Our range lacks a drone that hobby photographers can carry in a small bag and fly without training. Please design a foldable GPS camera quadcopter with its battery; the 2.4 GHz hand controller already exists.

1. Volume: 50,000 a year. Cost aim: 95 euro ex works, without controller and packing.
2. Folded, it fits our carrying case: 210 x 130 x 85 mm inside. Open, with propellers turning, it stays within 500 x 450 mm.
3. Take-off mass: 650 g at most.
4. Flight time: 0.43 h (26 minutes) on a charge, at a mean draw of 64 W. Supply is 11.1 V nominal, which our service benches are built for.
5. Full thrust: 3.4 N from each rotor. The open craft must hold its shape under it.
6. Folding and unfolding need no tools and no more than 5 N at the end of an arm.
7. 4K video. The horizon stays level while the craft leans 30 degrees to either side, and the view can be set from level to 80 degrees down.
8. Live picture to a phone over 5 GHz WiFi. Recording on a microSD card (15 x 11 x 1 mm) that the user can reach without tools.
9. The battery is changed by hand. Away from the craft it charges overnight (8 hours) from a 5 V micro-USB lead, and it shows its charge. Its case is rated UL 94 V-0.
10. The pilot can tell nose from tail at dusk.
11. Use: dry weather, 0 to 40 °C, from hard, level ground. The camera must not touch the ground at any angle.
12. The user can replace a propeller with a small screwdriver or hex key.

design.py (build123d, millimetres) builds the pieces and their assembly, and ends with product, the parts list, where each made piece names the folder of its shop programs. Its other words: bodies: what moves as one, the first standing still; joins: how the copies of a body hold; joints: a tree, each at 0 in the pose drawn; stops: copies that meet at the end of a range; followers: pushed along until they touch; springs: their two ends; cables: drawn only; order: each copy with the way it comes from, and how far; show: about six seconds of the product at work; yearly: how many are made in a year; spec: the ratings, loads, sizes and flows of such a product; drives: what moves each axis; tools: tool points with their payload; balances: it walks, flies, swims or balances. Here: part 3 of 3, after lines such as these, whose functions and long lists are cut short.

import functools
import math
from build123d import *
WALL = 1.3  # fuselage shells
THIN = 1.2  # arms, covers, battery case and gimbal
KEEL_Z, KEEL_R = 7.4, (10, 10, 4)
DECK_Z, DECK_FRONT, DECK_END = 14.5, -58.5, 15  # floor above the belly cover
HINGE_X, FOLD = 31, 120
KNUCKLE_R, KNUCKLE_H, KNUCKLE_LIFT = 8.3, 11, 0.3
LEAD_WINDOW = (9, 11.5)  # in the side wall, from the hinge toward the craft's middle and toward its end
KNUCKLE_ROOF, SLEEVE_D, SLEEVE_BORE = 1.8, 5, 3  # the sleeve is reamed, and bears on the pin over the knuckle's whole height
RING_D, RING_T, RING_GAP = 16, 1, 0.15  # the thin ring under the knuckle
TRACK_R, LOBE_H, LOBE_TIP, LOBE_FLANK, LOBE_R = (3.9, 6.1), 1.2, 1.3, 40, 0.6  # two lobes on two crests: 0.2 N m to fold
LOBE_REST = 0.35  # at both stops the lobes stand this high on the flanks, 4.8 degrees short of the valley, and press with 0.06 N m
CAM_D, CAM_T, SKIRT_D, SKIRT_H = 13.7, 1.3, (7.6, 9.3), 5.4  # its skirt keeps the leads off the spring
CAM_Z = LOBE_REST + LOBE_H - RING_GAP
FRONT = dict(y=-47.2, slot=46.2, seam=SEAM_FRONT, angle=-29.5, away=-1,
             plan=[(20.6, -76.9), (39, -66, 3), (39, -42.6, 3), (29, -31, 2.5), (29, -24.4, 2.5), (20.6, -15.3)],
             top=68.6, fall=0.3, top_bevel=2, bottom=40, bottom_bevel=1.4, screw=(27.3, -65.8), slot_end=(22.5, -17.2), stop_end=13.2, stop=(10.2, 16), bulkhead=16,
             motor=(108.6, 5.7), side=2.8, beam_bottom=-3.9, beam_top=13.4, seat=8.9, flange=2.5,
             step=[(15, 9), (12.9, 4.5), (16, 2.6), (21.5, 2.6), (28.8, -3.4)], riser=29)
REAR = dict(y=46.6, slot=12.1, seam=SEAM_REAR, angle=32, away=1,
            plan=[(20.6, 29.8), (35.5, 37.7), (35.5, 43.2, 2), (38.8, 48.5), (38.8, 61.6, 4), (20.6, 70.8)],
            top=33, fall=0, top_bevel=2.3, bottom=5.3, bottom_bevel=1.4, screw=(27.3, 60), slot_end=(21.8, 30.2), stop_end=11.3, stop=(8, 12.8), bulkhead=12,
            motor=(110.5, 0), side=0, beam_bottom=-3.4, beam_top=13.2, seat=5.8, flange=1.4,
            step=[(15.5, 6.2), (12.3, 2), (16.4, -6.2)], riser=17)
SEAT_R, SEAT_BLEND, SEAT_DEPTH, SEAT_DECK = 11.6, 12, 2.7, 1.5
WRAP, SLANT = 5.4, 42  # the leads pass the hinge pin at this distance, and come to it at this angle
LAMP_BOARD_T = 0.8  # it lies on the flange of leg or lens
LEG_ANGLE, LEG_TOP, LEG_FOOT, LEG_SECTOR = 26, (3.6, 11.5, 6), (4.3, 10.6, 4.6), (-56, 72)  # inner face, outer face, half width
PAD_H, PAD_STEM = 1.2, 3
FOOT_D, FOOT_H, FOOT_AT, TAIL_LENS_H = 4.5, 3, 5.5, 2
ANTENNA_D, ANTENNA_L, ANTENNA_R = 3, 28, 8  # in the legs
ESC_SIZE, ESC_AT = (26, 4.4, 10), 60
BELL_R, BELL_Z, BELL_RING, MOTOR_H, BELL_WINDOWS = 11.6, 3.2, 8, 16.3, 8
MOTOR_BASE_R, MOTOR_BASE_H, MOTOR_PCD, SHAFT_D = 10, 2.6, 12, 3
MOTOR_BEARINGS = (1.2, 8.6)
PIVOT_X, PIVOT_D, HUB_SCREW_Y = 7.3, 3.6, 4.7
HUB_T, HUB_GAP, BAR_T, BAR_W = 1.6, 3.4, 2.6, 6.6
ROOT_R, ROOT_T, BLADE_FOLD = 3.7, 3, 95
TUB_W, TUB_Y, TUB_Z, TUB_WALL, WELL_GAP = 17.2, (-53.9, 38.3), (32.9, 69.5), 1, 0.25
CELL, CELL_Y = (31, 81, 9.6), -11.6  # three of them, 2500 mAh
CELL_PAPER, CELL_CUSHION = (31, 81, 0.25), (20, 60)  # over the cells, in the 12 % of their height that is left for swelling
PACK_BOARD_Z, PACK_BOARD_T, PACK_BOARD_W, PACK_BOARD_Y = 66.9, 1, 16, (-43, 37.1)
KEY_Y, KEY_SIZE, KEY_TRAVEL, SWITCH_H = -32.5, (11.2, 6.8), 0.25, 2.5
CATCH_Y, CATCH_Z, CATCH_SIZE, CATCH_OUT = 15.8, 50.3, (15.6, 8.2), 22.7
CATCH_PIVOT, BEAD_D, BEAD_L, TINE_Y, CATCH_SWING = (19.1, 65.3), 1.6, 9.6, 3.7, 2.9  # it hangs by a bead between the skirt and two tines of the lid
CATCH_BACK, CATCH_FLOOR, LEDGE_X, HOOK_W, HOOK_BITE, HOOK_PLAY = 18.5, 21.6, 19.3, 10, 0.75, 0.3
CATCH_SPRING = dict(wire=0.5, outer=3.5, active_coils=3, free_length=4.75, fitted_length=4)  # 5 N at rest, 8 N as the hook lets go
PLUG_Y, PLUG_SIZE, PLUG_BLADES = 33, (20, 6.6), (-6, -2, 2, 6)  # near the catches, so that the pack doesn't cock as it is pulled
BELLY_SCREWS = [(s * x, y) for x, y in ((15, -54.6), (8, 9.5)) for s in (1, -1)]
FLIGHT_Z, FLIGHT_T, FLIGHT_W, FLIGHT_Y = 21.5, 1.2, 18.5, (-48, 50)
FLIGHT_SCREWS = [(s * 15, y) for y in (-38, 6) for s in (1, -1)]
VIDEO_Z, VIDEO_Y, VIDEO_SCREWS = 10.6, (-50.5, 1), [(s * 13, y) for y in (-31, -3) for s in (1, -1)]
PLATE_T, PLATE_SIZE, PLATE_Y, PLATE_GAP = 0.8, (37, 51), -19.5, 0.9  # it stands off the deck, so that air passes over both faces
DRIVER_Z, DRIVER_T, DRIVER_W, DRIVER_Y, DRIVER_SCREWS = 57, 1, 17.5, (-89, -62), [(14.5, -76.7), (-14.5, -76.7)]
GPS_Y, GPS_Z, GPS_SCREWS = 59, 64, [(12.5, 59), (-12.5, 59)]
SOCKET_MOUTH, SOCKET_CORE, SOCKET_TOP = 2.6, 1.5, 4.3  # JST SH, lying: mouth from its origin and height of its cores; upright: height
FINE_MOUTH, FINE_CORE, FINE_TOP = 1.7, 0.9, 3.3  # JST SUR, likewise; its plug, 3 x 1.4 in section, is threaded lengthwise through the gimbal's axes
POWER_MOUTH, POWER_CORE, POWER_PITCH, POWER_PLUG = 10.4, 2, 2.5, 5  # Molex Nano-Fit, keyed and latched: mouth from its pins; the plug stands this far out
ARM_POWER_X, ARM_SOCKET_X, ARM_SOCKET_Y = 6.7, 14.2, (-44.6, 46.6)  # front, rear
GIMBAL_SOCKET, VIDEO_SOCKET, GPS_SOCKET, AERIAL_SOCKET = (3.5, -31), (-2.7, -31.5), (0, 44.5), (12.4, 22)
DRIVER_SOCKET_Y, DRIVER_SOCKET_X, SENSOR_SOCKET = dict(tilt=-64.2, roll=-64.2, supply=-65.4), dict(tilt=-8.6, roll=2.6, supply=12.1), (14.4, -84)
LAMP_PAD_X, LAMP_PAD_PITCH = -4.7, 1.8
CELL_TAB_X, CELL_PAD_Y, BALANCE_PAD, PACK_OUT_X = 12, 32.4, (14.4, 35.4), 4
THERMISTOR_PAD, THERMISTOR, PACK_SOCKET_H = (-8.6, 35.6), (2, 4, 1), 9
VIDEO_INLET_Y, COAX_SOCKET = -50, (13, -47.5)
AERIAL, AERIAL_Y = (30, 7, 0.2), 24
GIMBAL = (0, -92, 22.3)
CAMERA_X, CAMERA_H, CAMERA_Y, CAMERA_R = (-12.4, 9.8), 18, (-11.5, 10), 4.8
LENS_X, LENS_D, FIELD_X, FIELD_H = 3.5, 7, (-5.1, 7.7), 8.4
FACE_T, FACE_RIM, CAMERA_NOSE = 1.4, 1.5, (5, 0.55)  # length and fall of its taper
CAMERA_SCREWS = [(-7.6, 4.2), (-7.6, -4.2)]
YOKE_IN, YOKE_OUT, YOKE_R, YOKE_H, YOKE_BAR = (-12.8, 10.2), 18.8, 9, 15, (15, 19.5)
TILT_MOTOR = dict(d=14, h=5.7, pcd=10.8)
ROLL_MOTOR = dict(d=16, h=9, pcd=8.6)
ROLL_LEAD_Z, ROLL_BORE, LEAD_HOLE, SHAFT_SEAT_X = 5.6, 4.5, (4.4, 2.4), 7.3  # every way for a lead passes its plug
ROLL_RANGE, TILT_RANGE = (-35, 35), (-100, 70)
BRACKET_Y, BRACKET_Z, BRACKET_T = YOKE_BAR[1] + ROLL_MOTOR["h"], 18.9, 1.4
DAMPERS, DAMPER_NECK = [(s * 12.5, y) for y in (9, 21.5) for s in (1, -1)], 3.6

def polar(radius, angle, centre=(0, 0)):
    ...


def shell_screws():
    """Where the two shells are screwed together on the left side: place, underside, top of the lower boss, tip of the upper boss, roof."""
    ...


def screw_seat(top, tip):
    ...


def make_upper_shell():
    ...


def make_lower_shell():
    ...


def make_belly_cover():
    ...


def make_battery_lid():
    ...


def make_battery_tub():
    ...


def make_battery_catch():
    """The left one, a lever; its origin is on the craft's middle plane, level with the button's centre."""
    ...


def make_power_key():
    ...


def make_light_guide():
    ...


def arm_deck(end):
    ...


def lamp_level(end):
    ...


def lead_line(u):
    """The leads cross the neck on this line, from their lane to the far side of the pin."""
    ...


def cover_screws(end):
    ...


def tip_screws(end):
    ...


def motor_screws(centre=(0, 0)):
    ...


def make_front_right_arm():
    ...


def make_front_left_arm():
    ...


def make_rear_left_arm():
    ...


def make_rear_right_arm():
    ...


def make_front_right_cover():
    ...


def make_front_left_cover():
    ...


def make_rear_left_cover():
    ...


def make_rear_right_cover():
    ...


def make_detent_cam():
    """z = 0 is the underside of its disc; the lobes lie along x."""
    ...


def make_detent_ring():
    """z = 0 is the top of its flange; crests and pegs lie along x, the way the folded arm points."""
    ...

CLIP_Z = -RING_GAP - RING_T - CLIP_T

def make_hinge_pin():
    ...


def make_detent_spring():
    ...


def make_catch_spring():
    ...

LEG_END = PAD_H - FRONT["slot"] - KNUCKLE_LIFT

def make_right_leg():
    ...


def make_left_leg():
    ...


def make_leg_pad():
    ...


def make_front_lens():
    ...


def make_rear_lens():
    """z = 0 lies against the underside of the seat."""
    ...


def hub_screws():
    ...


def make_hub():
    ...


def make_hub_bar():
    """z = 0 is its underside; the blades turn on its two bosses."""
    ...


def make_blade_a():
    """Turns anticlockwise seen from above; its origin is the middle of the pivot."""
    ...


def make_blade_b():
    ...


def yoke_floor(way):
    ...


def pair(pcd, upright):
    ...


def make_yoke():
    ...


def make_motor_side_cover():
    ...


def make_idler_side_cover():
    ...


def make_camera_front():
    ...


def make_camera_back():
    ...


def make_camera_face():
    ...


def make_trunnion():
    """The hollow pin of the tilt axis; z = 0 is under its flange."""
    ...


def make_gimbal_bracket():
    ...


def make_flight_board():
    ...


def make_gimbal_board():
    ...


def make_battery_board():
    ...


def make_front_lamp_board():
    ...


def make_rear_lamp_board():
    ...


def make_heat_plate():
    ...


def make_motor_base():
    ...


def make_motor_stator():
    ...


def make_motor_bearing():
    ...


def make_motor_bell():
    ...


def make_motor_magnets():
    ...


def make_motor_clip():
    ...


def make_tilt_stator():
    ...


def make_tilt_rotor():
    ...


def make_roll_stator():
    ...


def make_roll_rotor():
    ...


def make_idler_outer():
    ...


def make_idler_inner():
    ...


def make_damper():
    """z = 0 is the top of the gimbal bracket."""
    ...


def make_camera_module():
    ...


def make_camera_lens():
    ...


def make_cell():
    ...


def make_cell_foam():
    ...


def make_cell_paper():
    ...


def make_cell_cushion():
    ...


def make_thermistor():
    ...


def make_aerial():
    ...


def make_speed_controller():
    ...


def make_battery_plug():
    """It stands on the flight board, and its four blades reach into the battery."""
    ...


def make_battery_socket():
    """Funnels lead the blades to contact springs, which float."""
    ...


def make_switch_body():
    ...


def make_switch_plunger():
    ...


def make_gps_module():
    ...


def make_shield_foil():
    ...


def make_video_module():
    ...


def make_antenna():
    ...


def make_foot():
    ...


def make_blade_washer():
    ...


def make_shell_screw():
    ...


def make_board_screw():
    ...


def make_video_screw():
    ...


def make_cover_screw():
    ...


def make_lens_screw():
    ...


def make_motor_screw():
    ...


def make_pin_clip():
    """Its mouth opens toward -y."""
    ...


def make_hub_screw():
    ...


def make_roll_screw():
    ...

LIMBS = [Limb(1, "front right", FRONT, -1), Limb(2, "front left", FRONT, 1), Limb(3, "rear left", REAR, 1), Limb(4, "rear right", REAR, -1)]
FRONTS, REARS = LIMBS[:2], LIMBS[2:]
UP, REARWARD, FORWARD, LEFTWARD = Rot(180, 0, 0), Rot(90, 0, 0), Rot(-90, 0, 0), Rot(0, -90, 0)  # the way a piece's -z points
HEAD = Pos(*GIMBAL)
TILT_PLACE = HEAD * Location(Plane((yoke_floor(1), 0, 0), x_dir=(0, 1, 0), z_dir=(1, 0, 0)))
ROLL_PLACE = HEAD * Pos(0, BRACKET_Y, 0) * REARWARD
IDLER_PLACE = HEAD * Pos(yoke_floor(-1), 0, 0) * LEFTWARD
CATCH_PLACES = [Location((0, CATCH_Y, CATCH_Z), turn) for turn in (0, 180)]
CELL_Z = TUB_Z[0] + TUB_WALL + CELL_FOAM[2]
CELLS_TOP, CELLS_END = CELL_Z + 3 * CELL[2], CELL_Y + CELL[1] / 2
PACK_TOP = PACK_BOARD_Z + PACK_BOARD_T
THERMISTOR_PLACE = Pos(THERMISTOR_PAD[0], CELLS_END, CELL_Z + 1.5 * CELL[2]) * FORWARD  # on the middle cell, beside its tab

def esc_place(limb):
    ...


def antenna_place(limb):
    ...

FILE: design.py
if __name__ == "__main__":
    cam, ring, detent_spring, pin, pin_clip = make_detent_cam(), make_detent_ring(), make_detent_spring(), make_hinge_pin(), make_pin_clip()
    base, stator, bearing, bell, magnets, clip = make_motor_base(), make_motor_stator(), make_motor_bearing(), make_motor_bell(), make_motor_magnets(), make_motor_clip()
    hub, bar, blade_a, blade_b, washer = make_hub(), make_hub_bar(), make_blade_a(), make_blade_b(), make_blade_washer()
    front_lens, rear_lens, front_lamp, rear_lamp = make_front_lens(), make_rear_lens(), make_front_lamp_board(), make_rear_lamp_board()
    sole, foot, esc, antenna, damper = make_leg_pad(), make_foot(), make_speed_controller(), make_antenna(), make_damper()
    cell, catch, catch_spring = make_cell(), make_battery_catch(), make_catch_spring()
    shell_screw, board_screw, video_screw, cover_screw, lens_screw = make_shell_screw(), make_board_screw(), make_video_screw(), make_cover_screw(), make_lens_screw()
    motor_screw, hub_screw, roll_screw = make_motor_screw(), make_hub_screw(), make_roll_screw()
    assembly = Compound(children=[
        Location() * make_lower_shell(),  # Lower shell-1
        Location() * make_upper_shell(),  # Upper shell-1
        Location() * make_belly_cover(),  # Belly cover-1
        *[Pos(s * x, y, screw_seat(top, tip)) * UP * shell_screw for (x, y), _, top, tip, _ in shell_screws() for s in (1, -1)],  # Shell screw
        Pos(0, 0, FLIGHT_Z) * make_flight_board(),  # Flight board-1
        Pos(0, PLUG_Y, FLIGHT_Z + FLIGHT_T) * make_battery_plug(),  # Battery plug-1
        *[Pos(*at, FLIGHT_Z + FLIGHT_T) * board_screw for at in FLIGHT_SCREWS],  # Board screw
        Pos(0, 0, DRIVER_Z) * make_gimbal_board(),  # Gimbal board-1
        *[Pos(*at, DRIVER_Z + DRIVER_T) * board_screw for at in DRIVER_SCREWS],  # Board screw
        Pos(0, GPS_Y, GPS_Z) * make_gps_module(),  # Satellite module-1
        Pos(0, GPS_Y, GPS_Z - 2.4) * make_shield_foil(),  # Shield foil-1
        *[Pos(*at, GPS_Z) * UP * board_screw for at in GPS_SCREWS],  # Board screw
        Pos(0, AERIAL_Y, KEEL_Z + WALL) * make_aerial(),  # Aerial-1
        Pos(0, 0, VIDEO_Z) * make_video_module(),  # Video module-1
        Pos(0, PLATE_Y, DECK_Z - PLATE_GAP - PLATE_T) * make_heat_plate(),  # Heat plate-1
        *[Pos(*at, VIDEO_Z) * UP * video_screw for at in VIDEO_SCREWS],  # Video screw
        *[Pos(*at, DECK_Z - THIN) * UP * board_screw for at in BELLY_SCREWS],  # Board screw

        LIMBS[0].frame * make_front_right_arm(),  # Front right arm-1
        LIMBS[1].frame * make_front_left_arm(),  # Front left arm-1
        LIMBS[2].frame * make_rear_left_arm(),  # Rear left arm-1
        LIMBS[3].frame * make_rear_right_arm(),  # Rear right arm-1
        LIMBS[0].frame * make_front_right_cover(),  # Front right cover-1
        LIMBS[1].frame * make_front_left_cover(),  # Front left cover-1
        LIMBS[2].frame * make_rear_left_cover(),  # Rear left cover-1
        LIMBS[3].frame * make_rear_right_cover(),  # Rear right cover-1
        *[limb.at(*at, limb.end["beam_bottom"]) * UP * cover_screw for limb in LIMBS for at in cover_screws(limb.end)],  # Cover screw
        *[limb.frame * pin for limb in LIMBS],  # Hinge pin
        *[limb.at(0, 0, CAM_Z + CAM_T) * detent_spring for limb in LIMBS],  # Detent spring
        *[limb.at(0, 0, CAM_Z) * Rot(0, 0, -limb.hand * FOLD / 2) * cam for limb in LIMBS],  # Detent cam
        *[limb.ring * Pos(0, 0, -RING_GAP) * ring for limb in LIMBS],  # Detent ring
        *[limb.ring * Pos(0, 0, CLIP_Z) * Rot(0, 0, 90 + 90 * limb.hand) * pin_clip for limb in LIMBS],  # Pin clip
        *[esc_place(limb) * esc for limb in LIMBS],  # Speed controller
        LIMBS[0].tip * make_right_leg(),  # Right leg-1
        LIMBS[1].tip * make_left_leg(),  # Left leg-1
        *[limb.tip * Location((0, 0, LEG_END - PAD_H), limb.hand * LEG_ANGLE) * sole for limb in FRONTS],  # Leg pad
        *[antenna_place(limb) * antenna for limb in FRONTS],  # Antenna
        *[limb.tip * front_lens for limb in FRONTS],  # Front lens
        *[limb.tip * Pos(0, 0, lamp_level(FRONT)) * front_lamp for limb in FRONTS],  # Front lamp board
        *[limb.at(*at, FRONT["beam_bottom"]) * UP * lens_screw for limb in FRONTS for at in tip_screws(FRONT)],  # Lens screw
        *[limb.tip * Pos(0, 0, REAR["beam_bottom"]) * rear_lens for limb in REARS],  # Rear lens
        *[limb.tip * Pos(0, 0, lamp_level(REAR) + LAMP_BOARD_T) * UP * rear_lamp for limb in REARS],  # Rear lamp board
        *[limb.at(*at, REAR["beam_bottom"] - TAIL_LENS_H) * UP * lens_screw for limb in REARS for at in tip_screws(REAR)],  # Lens screw
        *[limb.tip * Pos(s * FOOT_AT, 0, REAR["beam_bottom"] - TAIL_LENS_H) * foot for limb in REARS for s in (1, -1)],  # Foot

        *[limb.motor * base for limb in LIMBS],  # Motor base
        *[limb.motor * stator for limb in LIMBS],  # Motor stator
        *[limb.motor * Pos(0, 0, z) * bearing for limb in LIMBS for z in MOTOR_BEARINGS],  # Motor bearing
        *[limb.rotor * bell for limb in LIMBS],  # Motor bell
        *[limb.rotor * magnets for limb in LIMBS],  # Motor magnets
        *[limb.rotor * clip for limb in LIMBS],  # Motor clip
        *[limb.motor * Pos(*at, -SEAT_DECK) * UP * motor_screw for limb in LIMBS for at in motor_screws()],  # Motor screw
        *[limb.hub * hub for limb in LIMBS],  # Hub
        *[limb.hub * Pos(0, 0, HUB_T + HUB_GAP) * bar for limb in LIMBS],  # Hub bar
        *[limb.hub * Pos(s * PIVOT_X, 0, 0) * UP * cover_screw for limb in LIMBS for s in (1, -1)],  # Cover screw
        *[limb.hub * Pos(*at, HUB_T) * hub_screw for limb in LIMBS for at in hub_screws()],  # Hub screw
        *[limb.hub * Pos(s * PIVOT_X, 0, HUB_T) * washer for limb in LIMBS for s in (1, -1)],  # Blade washer
        *[place * blade_a for limb in LIMBS[::2] for place in limb.blades],  # Blade A
        *[place * blade_b for limb in LIMBS[1::2] for place in limb.blades],  # Blade B

        *[HEAD * Pos(*at, BRACKET_Z + BRACKET_T) * damper for at in DAMPERS],  # Damper
        HEAD * make_gimbal_bracket(),  # Gimbal bracket-1
        ROLL_PLACE * make_roll_stator(),  # Roll stator-1
        ROLL_PLACE * make_roll_rotor(),  # Roll rotor-1
        *[HEAD * Pos(x, BRACKET_Y + BRACKET_T, z) * FORWARD * roll_screw for x, z in pair(ROLL_MOTOR["pcd"], False)],  # Roll screw
        *[HEAD * Pos(x, YOKE_BAR[1] - WALL, z) * REARWARD * roll_screw for x, z in pair(ROLL_MOTOR["pcd"], True)],  # Roll screw
        HEAD * make_yoke(),  # Yoke-1
        HEAD * make_motor_side_cover(),  # Motor side cover-1
        HEAD * make_idler_side_cover(),  # Idler side cover-1
        TILT_PLACE * make_tilt_stator(),  # Tilt stator-1
        TILT_PLACE * make_tilt_rotor(),  # Tilt rotor-1
        IDLER_PLACE * make_idler_outer(),  # Idler outer ring-1
        IDLER_PLACE * make_idler_inner(),  # Idler inner ring-1
        HEAD * Pos(CAMERA_X[0] + 1.2, 0, 0) * LEFTWARD * make_trunnion(),  # Trunnion-1
        HEAD * make_camera_back(),  # Camera back-1
        HEAD * make_camera_front(),  # Camera front-1
        HEAD * make_camera_face(),  # Camera face-1
        HEAD * make_camera_module(),  # Camera module-1
        HEAD * Pos(LENS_X, CAMERA_Y[0] + 1.6, 0) * REARWARD * make_camera_lens(),  # Camera lens-1
        *[HEAD * Pos(x, CAMERA_Y[0] + FACE_T, z) * REARWARD * cover_screw for x, z in CAMERA_SCREWS],  # Cover screw

        Location() * make_battery_tub(),  # Battery tub-1
        Location() * make_battery_lid(),  # Battery lid-1
        Pos(0, CELL_Y, TUB_Z[0] + TUB_WALL) * make_cell_foam(),  # Cell foam-1
        *[Pos(0, CELL_Y, CELL_Z + k * CELL[2]) * cell for k in range(3)],  # Cell
        THERMISTOR_PLACE * make_thermistor(),  # Thermistor-1
        Pos(0, CELL_Y, CELLS_TOP) * make_cell_paper(),  # Cell paper-1
        Pos(0, CELL_Y, CELLS_TOP + CELL_PAPER[2]) * make_cell_cushion(),  # Cell cushion-1
        Pos(0, PLUG_Y, TUB_Z[0]) * make_battery_socket(),  # Battery socket-1
        Pos(0, 0, PACK_BOARD_Z) * make_battery_board(),  # Battery board-1
        Pos(0, KEY_Y, PACK_TOP) * make_switch_body(),  # Switch body-1
        Pos(0, KEY_Y, PACK_TOP) * make_switch_plunger(),  # Switch plunger-1
        Location() * make_power_key(),  # Power key-1
        Location() * make_light_guide(),  # Light guide-1
        *[place * catch for place in CATCH_PLACES],  # Battery catch
        *[place * Pos(CATCH_FLOOR, 0, 0) * LEFTWARD * catch_spring for place in CATCH_PLACES],  # Catch spring
    ])


# The product

GREY, BLACK = "#6b6f77 paint", "#26272a plastic"
MOTOR = "brushless outrunner motor 1806, 1400 KV, 12 slots, 14 magnets, 11.1 V, 4.5 A continuous, 7.5 A peak, shaft 3"
TILT_UNIT = "brushless gimbal motor 1103 with Hall angle sensors, 12 V 0.3 A, D shaft 3"
ROLL_UNIT = "brushless gimbal motor 1305 with Hall angle sensors, 12 V 0.4 A, hollow shaft, bore 4.5"
CAMERA_UNIT = "4K camera module with inertial sensor, lens f/2.15 100 deg, 3.3 V"
SWITCH_UNIT = "tactile switch 5.2 x 5.2 x 2.5, surface mount, 1.6 N"


def made(name, material, finish, **more):
    return {name: {"folder": name.lower().replace(" ", "_"), "material": material, "finish": finish, **more}}


def bought(name, sold_as, material, finish, grams, **more):
    return {name: {"bought": sold_as, "material": material, "finish": finish, "grams": grams, **more}}


def tapped(d, pitch, places, z0, z1):
    return [{"male": False, "d": d, "pitch": pitch, "from": [*at, z0], "to": [*at, z1]} for at in places]


def shank(d, pitch, length):
    return [{"male": True, "d": d, "pitch": pitch, "from": [0, 0, -0.85], "to": [0, 0, -length]}]


def copies(name, *numbers):
    return [f"{name}-{n}" for n in numbers]


def own(name, limb, count=1, first=0):
    """The copies of a piece that belong to one arm."""
    return copies(name, *range(first + (limb.number - 1) * count + 1, first + limb.number * count + 1))


def point(place):
    return [round(v, 3) for v in place.position]


def put(names, way=None, travel=30, **more):
    return {"put": [names] if isinstance(names, str) else names, **({"from": way, "travel": travel} if way else {}), **more}


ABOVE, BELOW, AHEAD, BEHIND, LEFT, RIGHT = [0, 0, 1], [0, 0, -1], [0, -1, 0], [0, 1, 0], [1, 0, 0], [-1, 0, 0]

pieces = {
    **made("Upper shell", "ABS", GREY), **made("Lower shell", "ABS", GREY), **made("Belly cover", "ABS", GREY),
    **{k: v for limb in LIMBS for part, material in (("arm", "PA6-GF30"), ("cover", "ABS")) for k, v in made(f"{limb.name.capitalize()} {part}", material, GREY).items()},
    **made("Right leg", "PA6-GF30", GREY), **made("Left leg", "PA6-GF30", GREY), **made("Leg pad", "TPE", "dark grey rubber"),
    **made("Front lens", "PC", "#e8eef6 plastic"), **made("Rear lens", "PC", "#e8eef6 plastic"),
    **made("Detent cam", "acetal (POM)", BLACK), **made("Detent ring", "PA6", BLACK), **made("Detent spring", "spring steel", "steel"), **made("Hinge pin", "bolt steel 23MnB4", "zinc steel"),
    **made("Hub", "PA6-GF30", BLACK), **made("Hub bar", "PA6-GF30", BLACK),
    **made("Blade A", "PA6-GF30", "#62646a plastic"), **made("Blade B", "PA6-GF30", "#62646a plastic"),
    **made("Gimbal bracket", "PC", BLACK), **made("Yoke", "PC-ABS", "#45464b plastic"),
    **made("Motor side cover", "PC-ABS", "#45464b plastic"), **made("Idler side cover", "PC-ABS", "#45464b plastic"),
    **made("Camera front", "ABS", "#45464b plastic"), **made("Camera back", "ABS", "#45464b plastic"), **made("Camera face", "ABS", BLACK),
    **made("Trunnion", "brass C360", "brass"),
    **made("Battery lid", "PC-ABS V0", GREY), **made("Battery tub", "PC-ABS V0", BLACK), **made("Battery catch", "PBT V0", "#6b6f77 plastic"),
    **made("Catch spring", "stainless steel 304", "stainless steel"), **made("Power key", "PC-ABS V0", "#b4b7bd plastic"), **made("Light guide", "PC V0", "#e8eef6 plastic"),
    **made("Flight board", "FR4", "black"), **made("Gimbal board", "FR4", "green"), **made("Battery board", "FR4", "green"),
    **made("Front lamp board", "FR4", "white"), **made("Rear lamp board", "FR4", "white"), **made("Heat plate", "aluminium 5052-H32", "black anodised"),
    **bought("Motor base", MOTOR, "aluminium", "black anodised", 2.5, threads=tapped(2, 0.4, motor_screws(), 0, MOTOR_BASE_H)),
    **bought("Motor stator", MOTOR, "copper on silicon steel", "copper", 9),
    **bought("Motor bearing", MOTOR, "bearing steel", "steel", 0.4),
    **bought("Motor bell", MOTOR, "aluminium and steel", "aluminium", 6, threads=tapped(2, 0.4, hub_screws(), MOTOR_H, 13.7)),
    **bought("Motor magnets", MOTOR, "NdFeB", "nickel", 3),
    **bought("Motor clip", MOTOR, "spring steel", "blackened steel", 0.05),
    **bought("Speed controller", "brushless speed controller 3S 12 A, sensorless, sleeved", "FR4", BLACK, 3.5),
    **bought("Roll stator", ROLL_UNIT, "aluminium and copper", "black anodised", 5, threads=tapped(1.6, 0.35, pair(ROLL_MOTOR["pcd"], False), 0, 2.2)),
    **bought("Roll rotor", ROLL_UNIT, "aluminium and steel", "black anodised", 4, threads=tapped(1.6, 0.35, pair(ROLL_MOTOR["pcd"], True), ROLL_MOTOR["h"], ROLL_MOTOR["h"] - 2)),
    **bought("Tilt stator", TILT_UNIT, "aluminium and copper", "black anodised", 2.5),
    **bought("Tilt rotor", TILT_UNIT, "aluminium and steel", "black anodised", 2.5),
    **bought("Idler outer ring", "ball bearing MR85, 5 x 8 x 2", "bearing steel", "steel", 0.18),
    **bought("Idler inner ring", "ball bearing MR85, 5 x 8 x 2", "bearing steel", "steel", 0.14),
    **bought("Damper", "gimbal damper ball 7.4, neck 3.6, 40 Shore A", "silicone", "black rubber", 0.2),
    **bought("Camera module", CAMERA_UNIT, "FR4 and PC", BLACK, 4), **bought("Camera lens", CAMERA_UNIT, "glass", "#352a66 plastic", 0.1),
    **bought("Cell", "lithium polymer pouch cell 963181, 3.7 V, 2500 mAh, 15 C, tabs", "lithium polymer", "aluminium", 53),
    **bought("Cell foam", "double-sided foam tape 20 x 0.6", "foam", "black foam", 0.2),
    **bought("Cell paper", "self-adhesive fish paper 31 x 0.25", "paper", "#4d6b5c paper", 0.7),
    **bought("Cell cushion", "self-adhesive open-cell PU foam tape 20 x 4", "foam", "black foam", 0.2),
    **bought("Battery plug", "battery blade plug, 4 poles, 20 A a blade", "PA6 and brass", BLACK, 2),
    **bought("Battery socket", "battery blade socket, 4 poles, 20 A a blade, floating contacts, on two leads AWG 16", "PA6 and brass", BLACK, 2),
    **bought("Switch body", SWITCH_UNIT, "PA6 and steel", "steel", 0.1), **bought("Switch plunger", SWITCH_UNIT, "brass", "brass", 0.02),
    **bought("Satellite module", "GPS and GLONASS receiver module with 18 mm patch antenna and compass, 5 V", "FR4 and ceramic", "#c9b79a plastic", 10),
    **bought("Shield foil", "self-adhesive copper shielding tape 19 wide", "copper", "copper", 0.3),
    **bought("Video module", "4K video recorder and 5 GHz WiFi module with microSD holder, 5 V 2.5 W", "FR4", "green", 11),
    **bought("Antenna", "5 GHz sleeve dipole antenna 3 x 28 on coaxial lead", "brass", "brass", 0.8),
    **bought("Aerial", "2.4 GHz self-adhesive film antenna 30 x 7 on coaxial lead", "polyimide and copper", BLACK, 0.4),
    **bought("Thermistor", "NTC thermistor 10k, film type, on leads", "epoxy", BLACK, 0.02),
    **bought("Foot", "self-adhesive rubber foot 4.5 x 3", "rubber", "grey rubber", 0.05),
    **bought("Blade washer", "curved spring washer 3.7 x 6.5 x 0.1, free height 0.7", "spring steel", "blackened steel", 0.02, flexible=True),
    "Shell screw": {"bought": "TAPPING 2x8"}, "Board screw": {"bought": "TAPPING 1.7x5"}, "Video screw": {"bought": "TAPPING 1.7x8"},
    "Motor screw": {"bought": "ISO7045 M2x4"}, "Pin clip": {"bought": "DIN6799 2.3"}, "Hub screw": {"bought": "ISO4762 M2x4"}, "Roll screw": {"bought": "ISO7045 M1.6x3"},
    **bought("Cover screw", "countersunk thread-forming screw for plastics 1.7x6", "steel", "zinc steel", 0.1, threads=shank(1.7, -0.64, 6)),
    **bought("Lens screw", "countersunk thread-forming screw for plastics 1.7x8", "steel", "zinc steel", 0.13, threads=shank(1.7, -0.64, 8)),
}

CAMERA = ["Tilt rotor-1", "Idler inner ring-1", "Trunnion-1", "Camera back-1", "Camera front-1", "Camera face-1", "Camera module-1", "Camera lens-1", *copies("Cover screw", 17, 18)]
bodies = {
    "fuselage": ["Lower shell-1"],
    "yoke": ["Yoke-1", "Roll rotor-1", "Motor side cover-1", "Idler side cover-1", "Tilt stator-1", "Idler outer ring-1", *copies("Roll screw", 3, 4)],
    "camera": CAMERA,
    "battery": ["Battery tub-1", "Battery lid-1", "Cell foam-1", *copies("Cell", 1, 2, 3), "Cell paper-1", "Cell cushion-1", "Thermistor-1", "Battery socket-1", "Battery board-1",
                "Switch body-1", "Light guide-1"],
    "key": ["Power key-1", "Switch plunger-1"], "left catch": ["Battery catch-1", "Catch spring-1"], "right catch": ["Battery catch-2", "Catch spring-2"],
}

joins = [["Battery plug-1", "Flight board-1", "solder"], ["Shield foil-1", "Satellite module-1", "glue"], ["Aerial-1", "Lower shell-1", "glue"], ["Thermistor-1", "Cell-2", "glue"],
         *[[damper, other, "snap"] for damper in copies("Damper", 1, 2, 3, 4) for other in ("Lower shell-1", "Gimbal bracket-1")],
         ["Motor side cover-1", "Yoke-1", "glue"], ["Idler side cover-1", "Yoke-1", "glue"], ["Idler outer ring-1", "Yoke-1", "glue"], ["Tilt stator-1", "Yoke-1", "glue"],
         *[[f"Roll screw-{n}", f"Roll {part}-1", "glue"] for n, part in enumerate(("stator", "stator", "rotor", "rotor"), 1)],
         ["Trunnion-1", "Idler inner ring-1", "glue"], ["Trunnion-1", "Camera back-1", "glue"], ["Tilt rotor-1", "Camera back-1", "glue"],
         ["Camera face-1", "Camera front-1", "glue"], ["Camera lens-1", "Camera module-1", "glue"], ["Camera module-1", "Camera back-1", "glue"],
         ["Battery lid-1", "Battery tub-1", "glue"], ["Cell foam-1", "Battery tub-1", "glue"], ["Cell-1", "Cell foam-1", "glue"], ["Cell-2", "Cell-1", "glue"], ["Cell-3", "Cell-2", "glue"],
         ["Cell paper-1", "Cell-3", "glue"], ["Cell cushion-1", "Cell paper-1", "glue"], *[[f"Catch spring-{n}", f"Battery catch-{n}", "press"] for n in (1, 2)],
         ["Battery socket-1", "Battery tub-1", "glue"], ["Switch body-1", "Battery board-1", "solder"], ["Light guide-1", "Battery lid-1", "glue"]]
joints = [
    {"name": "gimbal roll", "type": "hinge", "on": "fuselage", "moves": "yoke", "at": point(ROLL_PLACE), "axis": BEHIND, "range": list(ROLL_RANGE)},
    {"name": "gimbal tilt", "type": "hinge", "on": "yoke", "moves": "camera", "at": list(GIMBAL), "axis": RIGHT, "range": list(TILT_RANGE)},
    {"name": "battery", "type": "slide", "on": "fuselage", "moves": "battery", "at": [0, CATCH_Y, TUB_Z[0]], "axis": ABOVE, "range": [0, 45], "comes_out": True,
     "after": {"left catch": CATCH_SWING, "right catch": CATCH_SWING}, "holds_by": ["Battery catch-1", "Upper shell-1"]},
    {"name": "power key", "type": "slide", "on": "battery", "moves": "key", "at": [0, KEY_Y, PACK_TOP], "axis": BELOW, "range": [0, KEY_TRAVEL], "holds_by": ["Switch plunger-1", "Switch body-1"]},
    *[{"name": name, "type": "hinge", "on": "battery", "moves": name, "at": [s * CATCH_PIVOT[0], CATCH_Y, CATCH_PIVOT[1]], "axis": [0, s, 0], "range": [0, CATCH_SWING]}
      for name, s in (("left catch", 1), ("right catch", -1))],
]
springs = [{"copy": f"Catch spring-{n}", "from": ["battery", [s * (CATCH_FLOOR - CATCH_SPRING["fitted_length"]), CATCH_Y, CATCH_Z]], "to": [name, [s * CATCH_FLOOR, CATCH_Y, CATCH_Z]]}
           for n, name, s in ((1, "left catch", 1), (2, "right catch", -1))]
drives = [{"joint": "gimbal roll", "by": ["Roll stator-1", "Roll rotor-1"], "rated": 0.005, "peak": 0.01, "speed": 120},
          {"joint": "gimbal tilt", "by": ["Tilt stator-1", "Tilt rotor-1"], "rated": 0.003, "peak": 0.006, "speed": 120}]
stops, followers, arm_groups, propeller_steps, stowed = [], [], [], [], {}


def stow(limb):
    """Stowed, the hub stands across the arm and both blades lie along it."""
    turn = (limb.hand * (limb.angle - limb.hub_angle) + 270) % 360 - 180
    return {f"{limb.name} rotor": round(turn - 4 * (limb.end is REAR), 1), f"{limb.name} blade 1": 92, f"{limb.name} blade 2": -93}


for limb in LIMBS:
    name, n, front = limb.name, limb.number, limb.end is FRONT
    arm_copy, cover = f"{name.capitalize()} arm-1", f"{name.capitalize()} cover-1"
    shoulder_cam, shoulder_ring, esc_copy = f"Detent cam-{n}", f"Detent ring-{n}", f"Speed controller-{n}"
    fixed = own("Motor base", limb) + own("Motor stator", limb) + own("Motor bearing", limb, 2)
    turning = own("Motor bell", limb) + own("Motor magnets", limb) + own("Motor clip", limb)
    blades = copies("Blade A" if limb.hand > 0 else "Blade B", *((1, 2) if front else (3, 4)))
    washers = own("Blade washer", limb, 2)
    if front:
        leg = "Right leg-1" if limb.side < 0 else "Left leg-1"
        tip = [leg, f"Leg pad-{n}", f"Antenna-{n}", f"Front lens-{n}", f"Front lamp board-{n}", *own("Lens screw", limb, 2)]
        joins += [[tip[1], leg, "snap"], [tip[2], leg, "glue"]]
        tip_steps = [put(tip[3], BELOW), put(tip[4], BELOW), {"group": f"{name} leg", "steps": [put(leg), put(tip[1], BELOW), put(tip[2], ABOVE, 50)]},
                     put(f"@{name} leg", BELOW), put(tip[5:], BELOW, 50)]
    else:
        tip = [f"Rear lamp board-{n - 2}", f"Rear lens-{n - 2}", *own("Lens screw", limb, 2), *own("Foot", limb, 2, -4)]
        joins += [[foot_copy, tip[1], "glue"] for foot_copy in tip[4:]]
        tip_steps = [put(tip[0], BELOW), put(tip[1], BELOW), put(tip[2:4], BELOW), put(tip[4:], BELOW)]
    bodies[f"{name} arm"] = [arm_copy, cover, esc_copy, f"Detent spring-{n}", *fixed, *tip, *own("Motor screw", limb, 3), *own("Cover screw", limb, 2)]
    bodies[f"{name} cam"] = [shoulder_cam]
    bodies[f"{name} rotor"] = turning + [f"Hub-{n}", f"Hub bar-{n}", *washers, *own("Hub screw", limb, 2), *own("Cover screw", limb, 2, 8)]
    joins += [[esc_copy, cover, "glue"], [f"Pin clip-{n}", f"Hinge pin-{n}", "snap"]]
    joins += [*[[one, fixed[0], "glue"] for one in own("Motor screw", limb, 3)], *[[one, turning[0], "glue"] for one in own("Hub screw", limb, 2)]]

    behind = LIMBS[-n]  # a front arm folds after the rear arm of its side
    first = {**stow(limb), **({**stow(behind), f"{behind.name} fold": FOLD} if front else {})}
    stowed.update(stow(limb))
    joints += [
        {"name": f"{name} fold", "type": "hinge", "on": "fuselage", "moves": f"{name} arm", "at": point(limb.at(0, 0, 5)), "axis": [0, 0, -limb.hand], "range": [0, FOLD],
         "after": first, "holds_by": [shoulder_cam, shoulder_ring]},
        {"name": f"{name} detent", "type": "slide", "on": f"{name} arm", "moves": f"{name} cam", "at": point(limb.frame), "axis": ABOVE, "range": [-LOBE_REST, LOBE_H - LOBE_REST + 0.1]},
        {"name": f"{name} rotor", "type": "hinge", "on": f"{name} arm", "moves": f"{name} rotor", "at": point(limb.motor), "axis": [0, 0, limb.hand]}]
    for k, place in enumerate(limb.blades):
        bodies[f"{name} blade {k + 1}"] = [blades[k]]
        joints.append({"name": f"{name} blade {k + 1}", "type": "hinge", "on": f"{name} rotor", "moves": f"{name} blade {k + 1}", "at": point(place),
                       "axis": [0, 0, limb.hand], "range": [-BLADE_FOLD, BLADE_FOLD], "holds_by": [washers[k], blades[k]]})  # the spin flings it straight
    stops += [{"joint": f"{name} fold", "at": at, "between": [arm_copy, "Lower shell-1"]} for at in (0, FOLD)]
    followers.append({"joint": f"{name} detent", "between": [shoulder_cam, shoulder_ring], "toward": -1})
    springs.append({"copy": f"Detent spring-{n}", "from": [f"{name} cam", point(limb.at(0, 0, CAM_Z + CAM_T))], "to": [f"{name} arm", point(limb.at(0, 0, KNUCKLE_H - KNUCKLE_ROOF))]})
    drives.append({"joint": f"{name} rotor", "by": [fixed[1], turning[0]], "rated": 0.028, "peak": 0.048, "speed": 54000})
    arm_groups.append({"group": f"{name} arm", "steps": [
        put(arm_copy), put(fixed + turning, ABOVE), put(own("Motor screw", limb, 3), BELOW),
        {"group": f"{name} cover", "steps": [put(cover), put(esc_copy, ABOVE)]}, put(f"@{name} cover", BELOW), put(own("Cover screw", limb, 2), BELOW), *tip_steps,
        put(f"Hinge pin-{n}", ABOVE), put(f"Detent spring-{n}", BELOW), put(shoulder_cam, BELOW), put(shoulder_ring, BELOW),
        put(f"Pin clip-{n}", [*polar(1, limb.angle - limb.hand * (FOLD + 90)), 0], 15)]})
    propeller_steps += [{"group": f"{name} propeller", "steps": [put(f"Hub bar-{n}"), put(blades, BELOW), put(washers, BELOW), put(f"Hub-{n}", BELOW), put(own("Cover screw", limb, 2, 8), BELOW)]},
                        put(f"@{name} propeller", ABOVE), put(own("Hub screw", limb, 2), ABOVE)]

craft_steps = [
    put("Lower shell-1"), put(copies("Damper", 1, 2, 3, 4), BELOW, 50), put("Aerial-1", ABOVE, 50),
    {"group": "flight board", "steps": [put("Flight board-1"), put("Battery plug-1", ABOVE)]}, put("@flight board", ABOVE, 50), put("Gimbal board-1", ABOVE),
    put(copies("Board screw", 1, 2, 3, 4, 5, 6), ABOVE, 50),
    *arm_groups, *[put(f"@{limb.name} arm", ABOVE, 80) for limb in LIMBS],
    {"group": "gimbal", "steps": [
        put("Yoke-1"), put(["Roll stator-1", "Roll rotor-1"], BEHIND), put(copies("Roll screw", 3, 4), AHEAD, 40),
        put(["Tilt stator-1", "Tilt rotor-1"], LEFT),
        put(["Idler outer ring-1", "Idler inner ring-1"], RIGHT), put("Trunnion-1", path=[[8, 0, 0], [0, 0, 30]]),
        {"group": "camera back", "steps": [put("Camera back-1"), put(["Camera module-1", "Camera lens-1"], AHEAD)]}, put("@camera back", path=[[0, 3.5, 0], [0, 0, 30]]),
        put("Camera front-1", AHEAD), put(copies("Cover screw", 17, 18), AHEAD), put("Camera face-1", AHEAD),
        put("Motor side cover-1", LEFT), put("Idler side cover-1", RIGHT), put("Gimbal bracket-1", BEHIND, 50), put(copies("Roll screw", 1, 2), BEHIND)]},
    put("@gimbal", BELOW, 60),
    put("Heat plate-1", BELOW), put("Video module-1", BELOW), put(copies("Video screw", 1, 2, 3, 4), BELOW),
    {"group": "upper shell", "steps": [put("Upper shell-1"), put("Satellite module-1", BELOW, 60), put(copies("Board screw", 7, 8), BELOW, 60), put("Shield foil-1", BELOW, 60)]},
    put("@upper shell", ABOVE, 70), put(copies("Shell screw", *range(1, 7)), BELOW, 60),  # every plug is in before the shells close
    put("Belly cover-1", BELOW, 50), put(copies("Board screw", 9, 10, 11, 12), BELOW),
    *propeller_steps,
]
order = [
    put("Battery tub-1"), put("Battery socket-1", ABOVE, 50), put("Cell foam-1", ABOVE, 50), *[put(f"Cell-{n}", ABOVE, 50) for n in (1, 2, 3)],
    put("Thermistor-1", ABOVE, 40), put("Cell paper-1", ABOVE), put("Cell cushion-1", ABOVE),
    {"group": "battery board", "steps": [put("Battery board-1"), put(["Switch body-1", "Switch plunger-1"], ABOVE)]},
    put("@battery board", ABOVE),  # it goes down over the standing leads and strips, which are soldered from above
    *[{"group": f"catch {n}", "steps": [put(f"Battery catch-{n}"), put(f"Catch spring-{n}", way)]} for n, way in ((1, RIGHT), (2, LEFT))],
    {"group": "battery lid", "steps": [
        put("Battery lid-1"), put(["Power key-1", "Light guide-1"], BELOW, 40),
        *[put(f"@catch {n}", BELOW, 30, turn={"at": [s * CATCH_PIVOT[0], CATCH_Y, CATCH_PIVOT[1]], "axis": [0, s, 0], "angle": 15}) for n, s in ((1, 1), (2, -1))]]},
    put("@battery lid", ABOVE, 40),
    {"group": "craft", "steps": craft_steps},
    put("@craft", BELOW, 60),  # the hooks' lead-ins swing the catches in; it is the battery that goes down into the finished craft
]

# Leads

BEND, BEND_STEP = 3.25, 23  # radius in diameters, degrees from point to point
MAIN_D, GPS_D, FEED_D, SIGNAL_D, THIN_D, COAX_D, FINE_D, STRIP_T = 2.6, 1.8, 1.3, 1.2, 1, 0.8, 0.6, 0.3
KNUCKLE_LEVELS = [4.3, 5.6, 6.85, 7.85]  # the leads lie one above the other, round the cam's skirt
LANE, WALL_LANE = 2.25, 19.2  # beside the arm's bosses, and along the fuselage's side wall
LOOP_Y = (-66.2, 67)  # each arm's leads lie loose in a loop in the nose or the tail, which grows 7 mm longer as the folding arm pays out 14 mm
SHAFT_Y = -57.5  # the front leads come down between gimbal bay and battery well
SERVICE_Y, SERVICE_Z = 72, (35, 52)  # the satellite module's loop, which lets the upper shell lift off


def lead(d, colour, *runs):
    """Each run is a body and the corners that the lead takes on it; from one run to the next it hangs free."""
    through = []
    for body, *corners in runs:
        points = [c.position if isinstance(c, Location) else Vector(c) for c in corners]
        ways = [(b - a).normalized() for a, b in zip(points, points[1:])]
        stations = [(points[0], ways[0])]
        for corner, come, go in zip(points[1:], ways, ways[1:]):
            turn, inward, radius = math.radians(come.get_angle(go)), (go - come * come.dot(go)).normalized(), BEND * d
            start, steps = corner - come * radius * math.tan(turn / 2), math.ceil(come.get_angle(go) / BEND_STEP)
            for a in (turn * k / steps for k in range(steps + 1)):
                stations.append((start + (come * math.sin(a) + inward * (1 - math.cos(a))) * radius, come * math.cos(a) + inward * math.sin(a)))
        stations.append((points[-1], ways[-1]))
        spaced = [now for now, before in zip(stations, [None] + stations) if not before or (now[0] - before[0]).length > 0.04]
        through += [[body, [round(v, 4) for v in at], [round(v, 4) for v in way]] for at, way in spaced]
    return {"d": d, "finish": f"{colour} rubber", "through": through}


def arm_leads(limb):
    end, at, body, s = limb.end, limb.at, f"{limb.name} arm", limb.side
    side, (tip_u, tip_v), front = end["side"], end["motor"], end is FRONT
    near, far, top, row, away = ESC_AT - ESC_SIZE[0] / 2, ESC_AT + ESC_SIZE[0] / 2, FLIGHT_Z + FLIGHT_T, int(not front), end["away"]
    lane_u = (side + LANE - lead_line(0)[1]) / math.tan(math.radians(SLANT))
    wrap = [polar(WRAP / math.cos(math.radians(SLANT + 15) / 2), (SLANT - 15) / 2 - 90), polar(WRAP, -105)]
    round_pin = lambda z: [at(lane_u, side + LANE, z), *[at(*corner, z) for corner in wrap]]
    into_loop = lambda z, x, y, high: [(WALL_LANE, end["y"] + away * LEAD_WINDOW[1], z), (WALL_LANE, y, z), (x, y, z + 0.6 if front else high)]
    poles = zip(("red", "black")[::limb.hand], (ARM_POWER_X - POWER_PITCH / 2, ARM_POWER_X + POWER_PITCH / 2))
    cores = [(FEED_D, colour, x, x, FLIGHT_Y[row] + away * POWER_PLUG, POWER_CORE) for colour, x in poles]
    cores.append((SIGNAL_D, "white", 10.4, ARM_SOCKET_X, ARM_SOCKET_Y[row] + away * SOCKET_MOUTH, SOCKET_CORE))
    leads = []
    for k, ((d, colour, back, x, plug, core), z) in enumerate(zip(cores, KNUCKLE_LEVELS)):
        way = into_loop(at(0, 0, z).position.Z, back, LOOP_Y[row] - k * row, top + core)
        if front:
            way += [(back, SHAFT_Y, way[-1][2]), (x, SHAFT_Y, top + core)]
        elif back != x:
            way.append((x, plug + 3, top + core))
        way.append((x, plug, top + core))
        leads.append(lead(d, colour, (body, at(near, side - 0.7, z - 0.4), at(near - 2, side - 0.7, z - 0.4), at(near - 7.5, side + LANE, z), *round_pin(z)),
                          ("fuselage", *[(s * x, y, z) for x, y, z in way])))
    z = arm_deck(end) + 0.6
    for v, colour in ((-1.1, "red"), (0, "black"), (1.1, "yellow")):
        leads.append(lead(THIN_D, colour, (body, at(far, side - 1.7 + v, z), at(far + 2, side - 1.7 + v, z), at(far + 8, side + 2.1 + v, z), at(far + 16, side + 2.1 + v, z),
                                           at(far + 20.5, side + 0.3 + v, z), at(tip_u - 10.9, side + 0.3 + v, z), at(tip_u - 8, side + 0.3 + v, z + 2.6))))
    z = lamp_level(end) + LAMP_BOARD_T + FINE_D / 2
    for k, colour in ((-1, "blue"), (0, "red"), (1, "white")):
        v, pad_v = side + 0.7 * k, tip_v + k * LAMP_PAD_PITCH
        leads.append(lead(FINE_D, colour, (body, at(far, v - 1.7, z), at(far + 2, v - 1.7, z), at(far + 8, v + LANE, z), at(far + 17, v + LANE, z),
                                           at(tip_u - 10, tip_v + 0.7 * k - 0.2, z), at(tip_u + LAMP_PAD_X, pad_v, z))))
    if front:
        z, (u, v), socket_z = KNUCKLE_LEVELS[3], polar(ANTENNA_R, LEG_ANGLE, end["motor"]), VIDEO_Z + 1.8
        way, x = into_loop(at(0, 0, z).position.Z, 13.4, LOOP_Y[0], 0), WALL_LANE - 0.8
        way += [(13.4, SHAFT_Y, way[-1][2]), (x, DECK_FRONT - 2.5, socket_z), (x, COAX_SOCKET[1], socket_z), (COAX_SOCKET[0] + 1, COAX_SOCKET[1], socket_z)]
        leads.append(lead(COAX_D, "grey", (body, antenna_place(limb) * Pos(0, 0, ANTENNA_L), at(u, v, 1.4), at(tip_u - 12, side + LANE, 1.4), at(far, side + LANE, 1.4),
                                           at(near, side + LANE, z), *round_pin(z)), ("fuselage", *[(s * x, y, z) for x, y, z in way])))
    return leads


def gimbal_leads():
    head = lambda x, y, z: HEAD * Pos(x, y, z)
    top = DRIVER_Z + DRIVER_T
    mouth = lambda name, shift=0: (DRIVER_SOCKET_X[name] + shift, DRIVER_SOCKET_Y[name] + FINE_MOUTH, top + FINE_CORE)
    behind = lambda at, y: (Vector(at).X, y, Vector(at).Z)
    bar, cover, tilt_x = YOKE_BAR[0] + 0.7, -YOKE_OUT + THIN + 0.55, yoke_floor(1) + 0.9
    to_axis = lambda y, x, z: [behind(head(x, 0, z).position, y), head(x, BRACKET_Y, z)]
    to_camera = lambda z: [("yoke", head(-0.7, YOKE_BAR[1], z), head(-0.7, bar, z), head(cover, bar, z), head(cover, -0.6, z), head(YOKE_IN[0] - 0.9, -0.6, z)),
                           ("camera", head(-7, -0.6, z), head(-3, -0.6, z), head(-3, 3.5, z))]
    flight_top, under_well = FLIGHT_Z + FLIGHT_T + SOCKET_TOP, TUB_Z[0] - THIN - 0.75
    supply = (DRIVER_SOCKET_X["supply"], DRIVER_SOCKET_Y["supply"] + SOCKET_MOUTH, top + SOCKET_CORE)
    roll_z, video_z, over = GIMBAL[2] + ROLL_LEAD_Z, VIDEO_Z + 2, top + FINE_TOP + 2.5
    return [
        lead(SIGNAL_D, "white", ("fuselage", (*GIMBAL_SOCKET, flight_top), (*GIMBAL_SOCKET, under_well), (GIMBAL_SOCKET[0], SHAFT_Y, under_well), (GIMBAL_SOCKET[0], SHAFT_Y, supply[2]), behind(supply, SHAFT_Y), supply)),
        lead(SIGNAL_D, "white", ("fuselage", (*VIDEO_SOCKET, flight_top), (*VIDEO_SOCKET, under_well), (-1.5, -54.4, under_well), (-6.5, -54.4, video_z), (-6.5, VIDEO_INLET_Y, video_z))),
        *[lead(FINE_D, colour, ("fuselage", mouth("roll", x * 2.4), behind(mouth("roll", x * 2.4), -59.6), (x, -59.6, roll_z), head(x, BRACKET_Y, ROLL_LEAD_Z)))
          for x, colour in ((0.99, "red"), (0.33, "black"), (-0.33, "yellow"), (-0.99, "white"))],
        lead(THIN_D, "black", ("fuselage", mouth("tilt"), behind(mouth("tilt"), -57), (0.8, -57, top + FINE_CORE), *to_axis(-57, 0.8, 0)),
             ("yoke", head(0.8, YOKE_BAR[1], 0), head(0.8, bar, 0), head(tilt_x, bar, 0), head(tilt_x, TILT_MOTOR["d"] / 2, 0))),
        lead(FINE_D, "white", ("fuselage", (*SENSOR_SOCKET, top + FINE_TOP), (*SENSOR_SOCKET, over), (-0.7, -58.4, over), *to_axis(-58.4, -0.7, 0.55)), *to_camera(0.55)),
        lead(THIN_D, "black", ("fuselage", (-0.7, VIDEO_INLET_Y, video_z), (-0.7, -59.7, video_z), *to_axis(-59.7, -0.7, -0.35)), *to_camera(-0.35))]


def battery_leads():
    levels = [CELL_Z + (k + 0.5) * CELL[2] for k in range(3)]
    leads = []
    for colour, s, terminal, linked in (("red", 1, levels[2], levels[:2]), ("black", -1, levels[0], levels[1:])):
        tab_x, link_y, (x, y) = s * CELL_TAB_X, CELLS_END + 1.1, BALANCE_PAD
        leads += [lead(MAIN_D, colour, ("battery", (s * PACK_OUT_X, PLUG_Y, TUB_Z[0] + PACK_SOCKET_H), (s * PACK_OUT_X, PLUG_Y, PACK_BOARD_Z))),
                  lead(STRIP_T, colour, ("battery", (tab_x, CELLS_END, terminal), (tab_x, CELL_PAD_Y, terminal), (tab_x, CELL_PAD_Y, PACK_BOARD_Z))),
                  lead(STRIP_T, "grey", ("battery", (tab_x, CELLS_END, linked[0]), (tab_x, link_y, linked[0]), (tab_x, link_y, linked[1]), (tab_x, CELLS_END, linked[1]))),
                  lead(FINE_D, "yellow", ("battery", (s * (x + 0.6), CELLS_END, levels[1]), (s * (x + 0.6), y, levels[1]), (s * x, y, PACK_BOARD_Z)))]
    bead = (THERMISTOR_PLACE * Pos(0, -THERMISTOR[1] / 2, THERMISTOR[2] / 2)).position
    return leads + [lead(FINE_D, "black", ("battery", bead, bead + Vector(0, 0, 2), (*THERMISTOR_PAD, CELLS_TOP), (*THERMISTOR_PAD, PACK_BOARD_Z)))]


def tail_leads():
    top, floor, (low, high) = FLIGHT_Z + FLIGHT_T, KEEL_Z + WALL + AERIAL[2] + COAX_D / 2, SERVICE_Z
    loop = [(GPS_Y - 11, GPS_Z - 3), (GPS_Y - 11, high), (SERVICE_Y, high), (SERVICE_Y, low), (GPS_SOCKET[1], low), (GPS_SOCKET[1], top + SOCKET_TOP)]
    edge = (FLIGHT_W + 0.7, AERIAL_Y + 1.5)
    return [lead(GPS_D, "black", ("fuselage", *[(GPS_SOCKET[0], y, z) for y, z in loop])),
            lead(COAX_D, "grey", ("fuselage", (*AERIAL_SOCKET, top + 1.8), (*edge, top + 1.8), (*edge, floor), (AERIAL[0] / 2 - 3, edge[1], floor)))]


# Rails
#   11.1 V, 6 A in hover and 29 A at most: three cells (37 A); fuse of 40 A, shunt and two switch transistors on the battery board; two blades a pole (40 A), planes of the flight board
#   11.1 V, 0.7 A: for the gimbal board, behind a resettable fuse of 1 A on the flight board
#   5 V, 0.7 A of 2 A: step-down on the flight board, for video module, satellite module and lamps
#   3.3 V, 0.1 A of 0.6 A: regulator on the flight board, for controller, inertial sensor, barometer and receiver; the gimbal board has a step-down, the battery board a regulator
#   12.6 V, 0.6 A: charger on the battery board, from the USB socket's 5 V at 1.7 A; it reaches the cells by a fuse of 1.5 A and a transistor of its own, and not the craft
# Rotor motors: three phase leads from a 12 A speed controller in the arm; it has a red and a black lead (AWG 22) on a plug of 8 A, and the throttle core of the white lead
#   The flight board reads the pack's voltage and caps the throttle at 8.9 V on the motor: 9000 rpm and 7 A, against 3 A in hover
# Lamps: two transistors on the flight board switch them; the white lead's other three cores run on unbroken under the speed controller's sleeve
# Roll and tilt motor, 0.4 A: a bridge each on the gimbal board, by three phases and the Hall sensors' four-core lead on one plug; to the tilt motor they share a black sleeve
# Camera: black micro-coaxial bundle to the video module, on a plug 3 x 1.5 in section; its inertial sensor by a white lead with a plug of its own to the gimbal board
# Gimbal board and video module: a white lead each from the flight board, with supply, ground and serial line; the gimbal's 11.1 V is on a JST GH plug, the video module's 5 V on a JST SH of five poles
# Satellite module with compass: a black six-core lead from the flight board
# Antennas: grey coaxial leads on U.FL plugs, from the legs to the video module and from the keel to the receiver
# Cells: sleeved copper strips 4 x 0.3, yellow balance leads and the thermistor's pair to the battery board; from there red and black leads (AWG 16) to the socket
# Start and stop: the power key wakes the pack's protector and closes or opens its switch transistors, which cuts all drives; the hand controller's stop sets the four throttles to zero
cables = [*[one for limb in LIMBS for one in arm_leads(limb)], *gimbal_leads(), *battery_leads(), *tail_leads()]

folded = {f"{limb.name} fold": FOLD for limb in LIMBS}
product = {
    "name": "Foldable GPS camera quadcopter", "yearly": 50000, "balances": True,
    "pieces": pieces, "bodies": bodies, "joins": joins, "joints": joints, "stops": stops, "followers": followers, "springs": springs,
    "drives": drives, "cables": cables, "order": order,
    "tools": [{"on": "Camera front-1", "at": [LENS_X, GIMBAL[1] + CAMERA_Y[0], GIMBAL[2]], "payload_kg": 0}],
    "show": [{"move": stowed, "seconds": 0.6}, {"move": folded, "seconds": 1.1}, {"move": dict.fromkeys(folded, 0), "seconds": 1.1}, {"move": dict.fromkeys(stowed, 0), "seconds": 0.6},
             {"move": {"power key": KEY_TRAVEL}, "light": True, "seconds": 0.2},
             *[{"move": {**{f"{limb.name} rotor": 720 * k for limb in LIMBS}, "power key": 0, "gimbal tilt": tilt, "gimbal roll": roll}, "seconds": 1, "steady": True}
               for k, tilt, roll in ((1, -80, 25), (2, 20, -25), (3, 0, 0))]],
    "spec": {"grams": 585, "volts": 11.1, "watts": 64, "run_hours": 0.43,
             "loads": [{"on": f"Hub-{limb.number}", "newtons": 3.4, "way": ABOVE} for limb in LIMBS]},  # full thrust, at 9000 rpm, is 2.3 times the weight
}
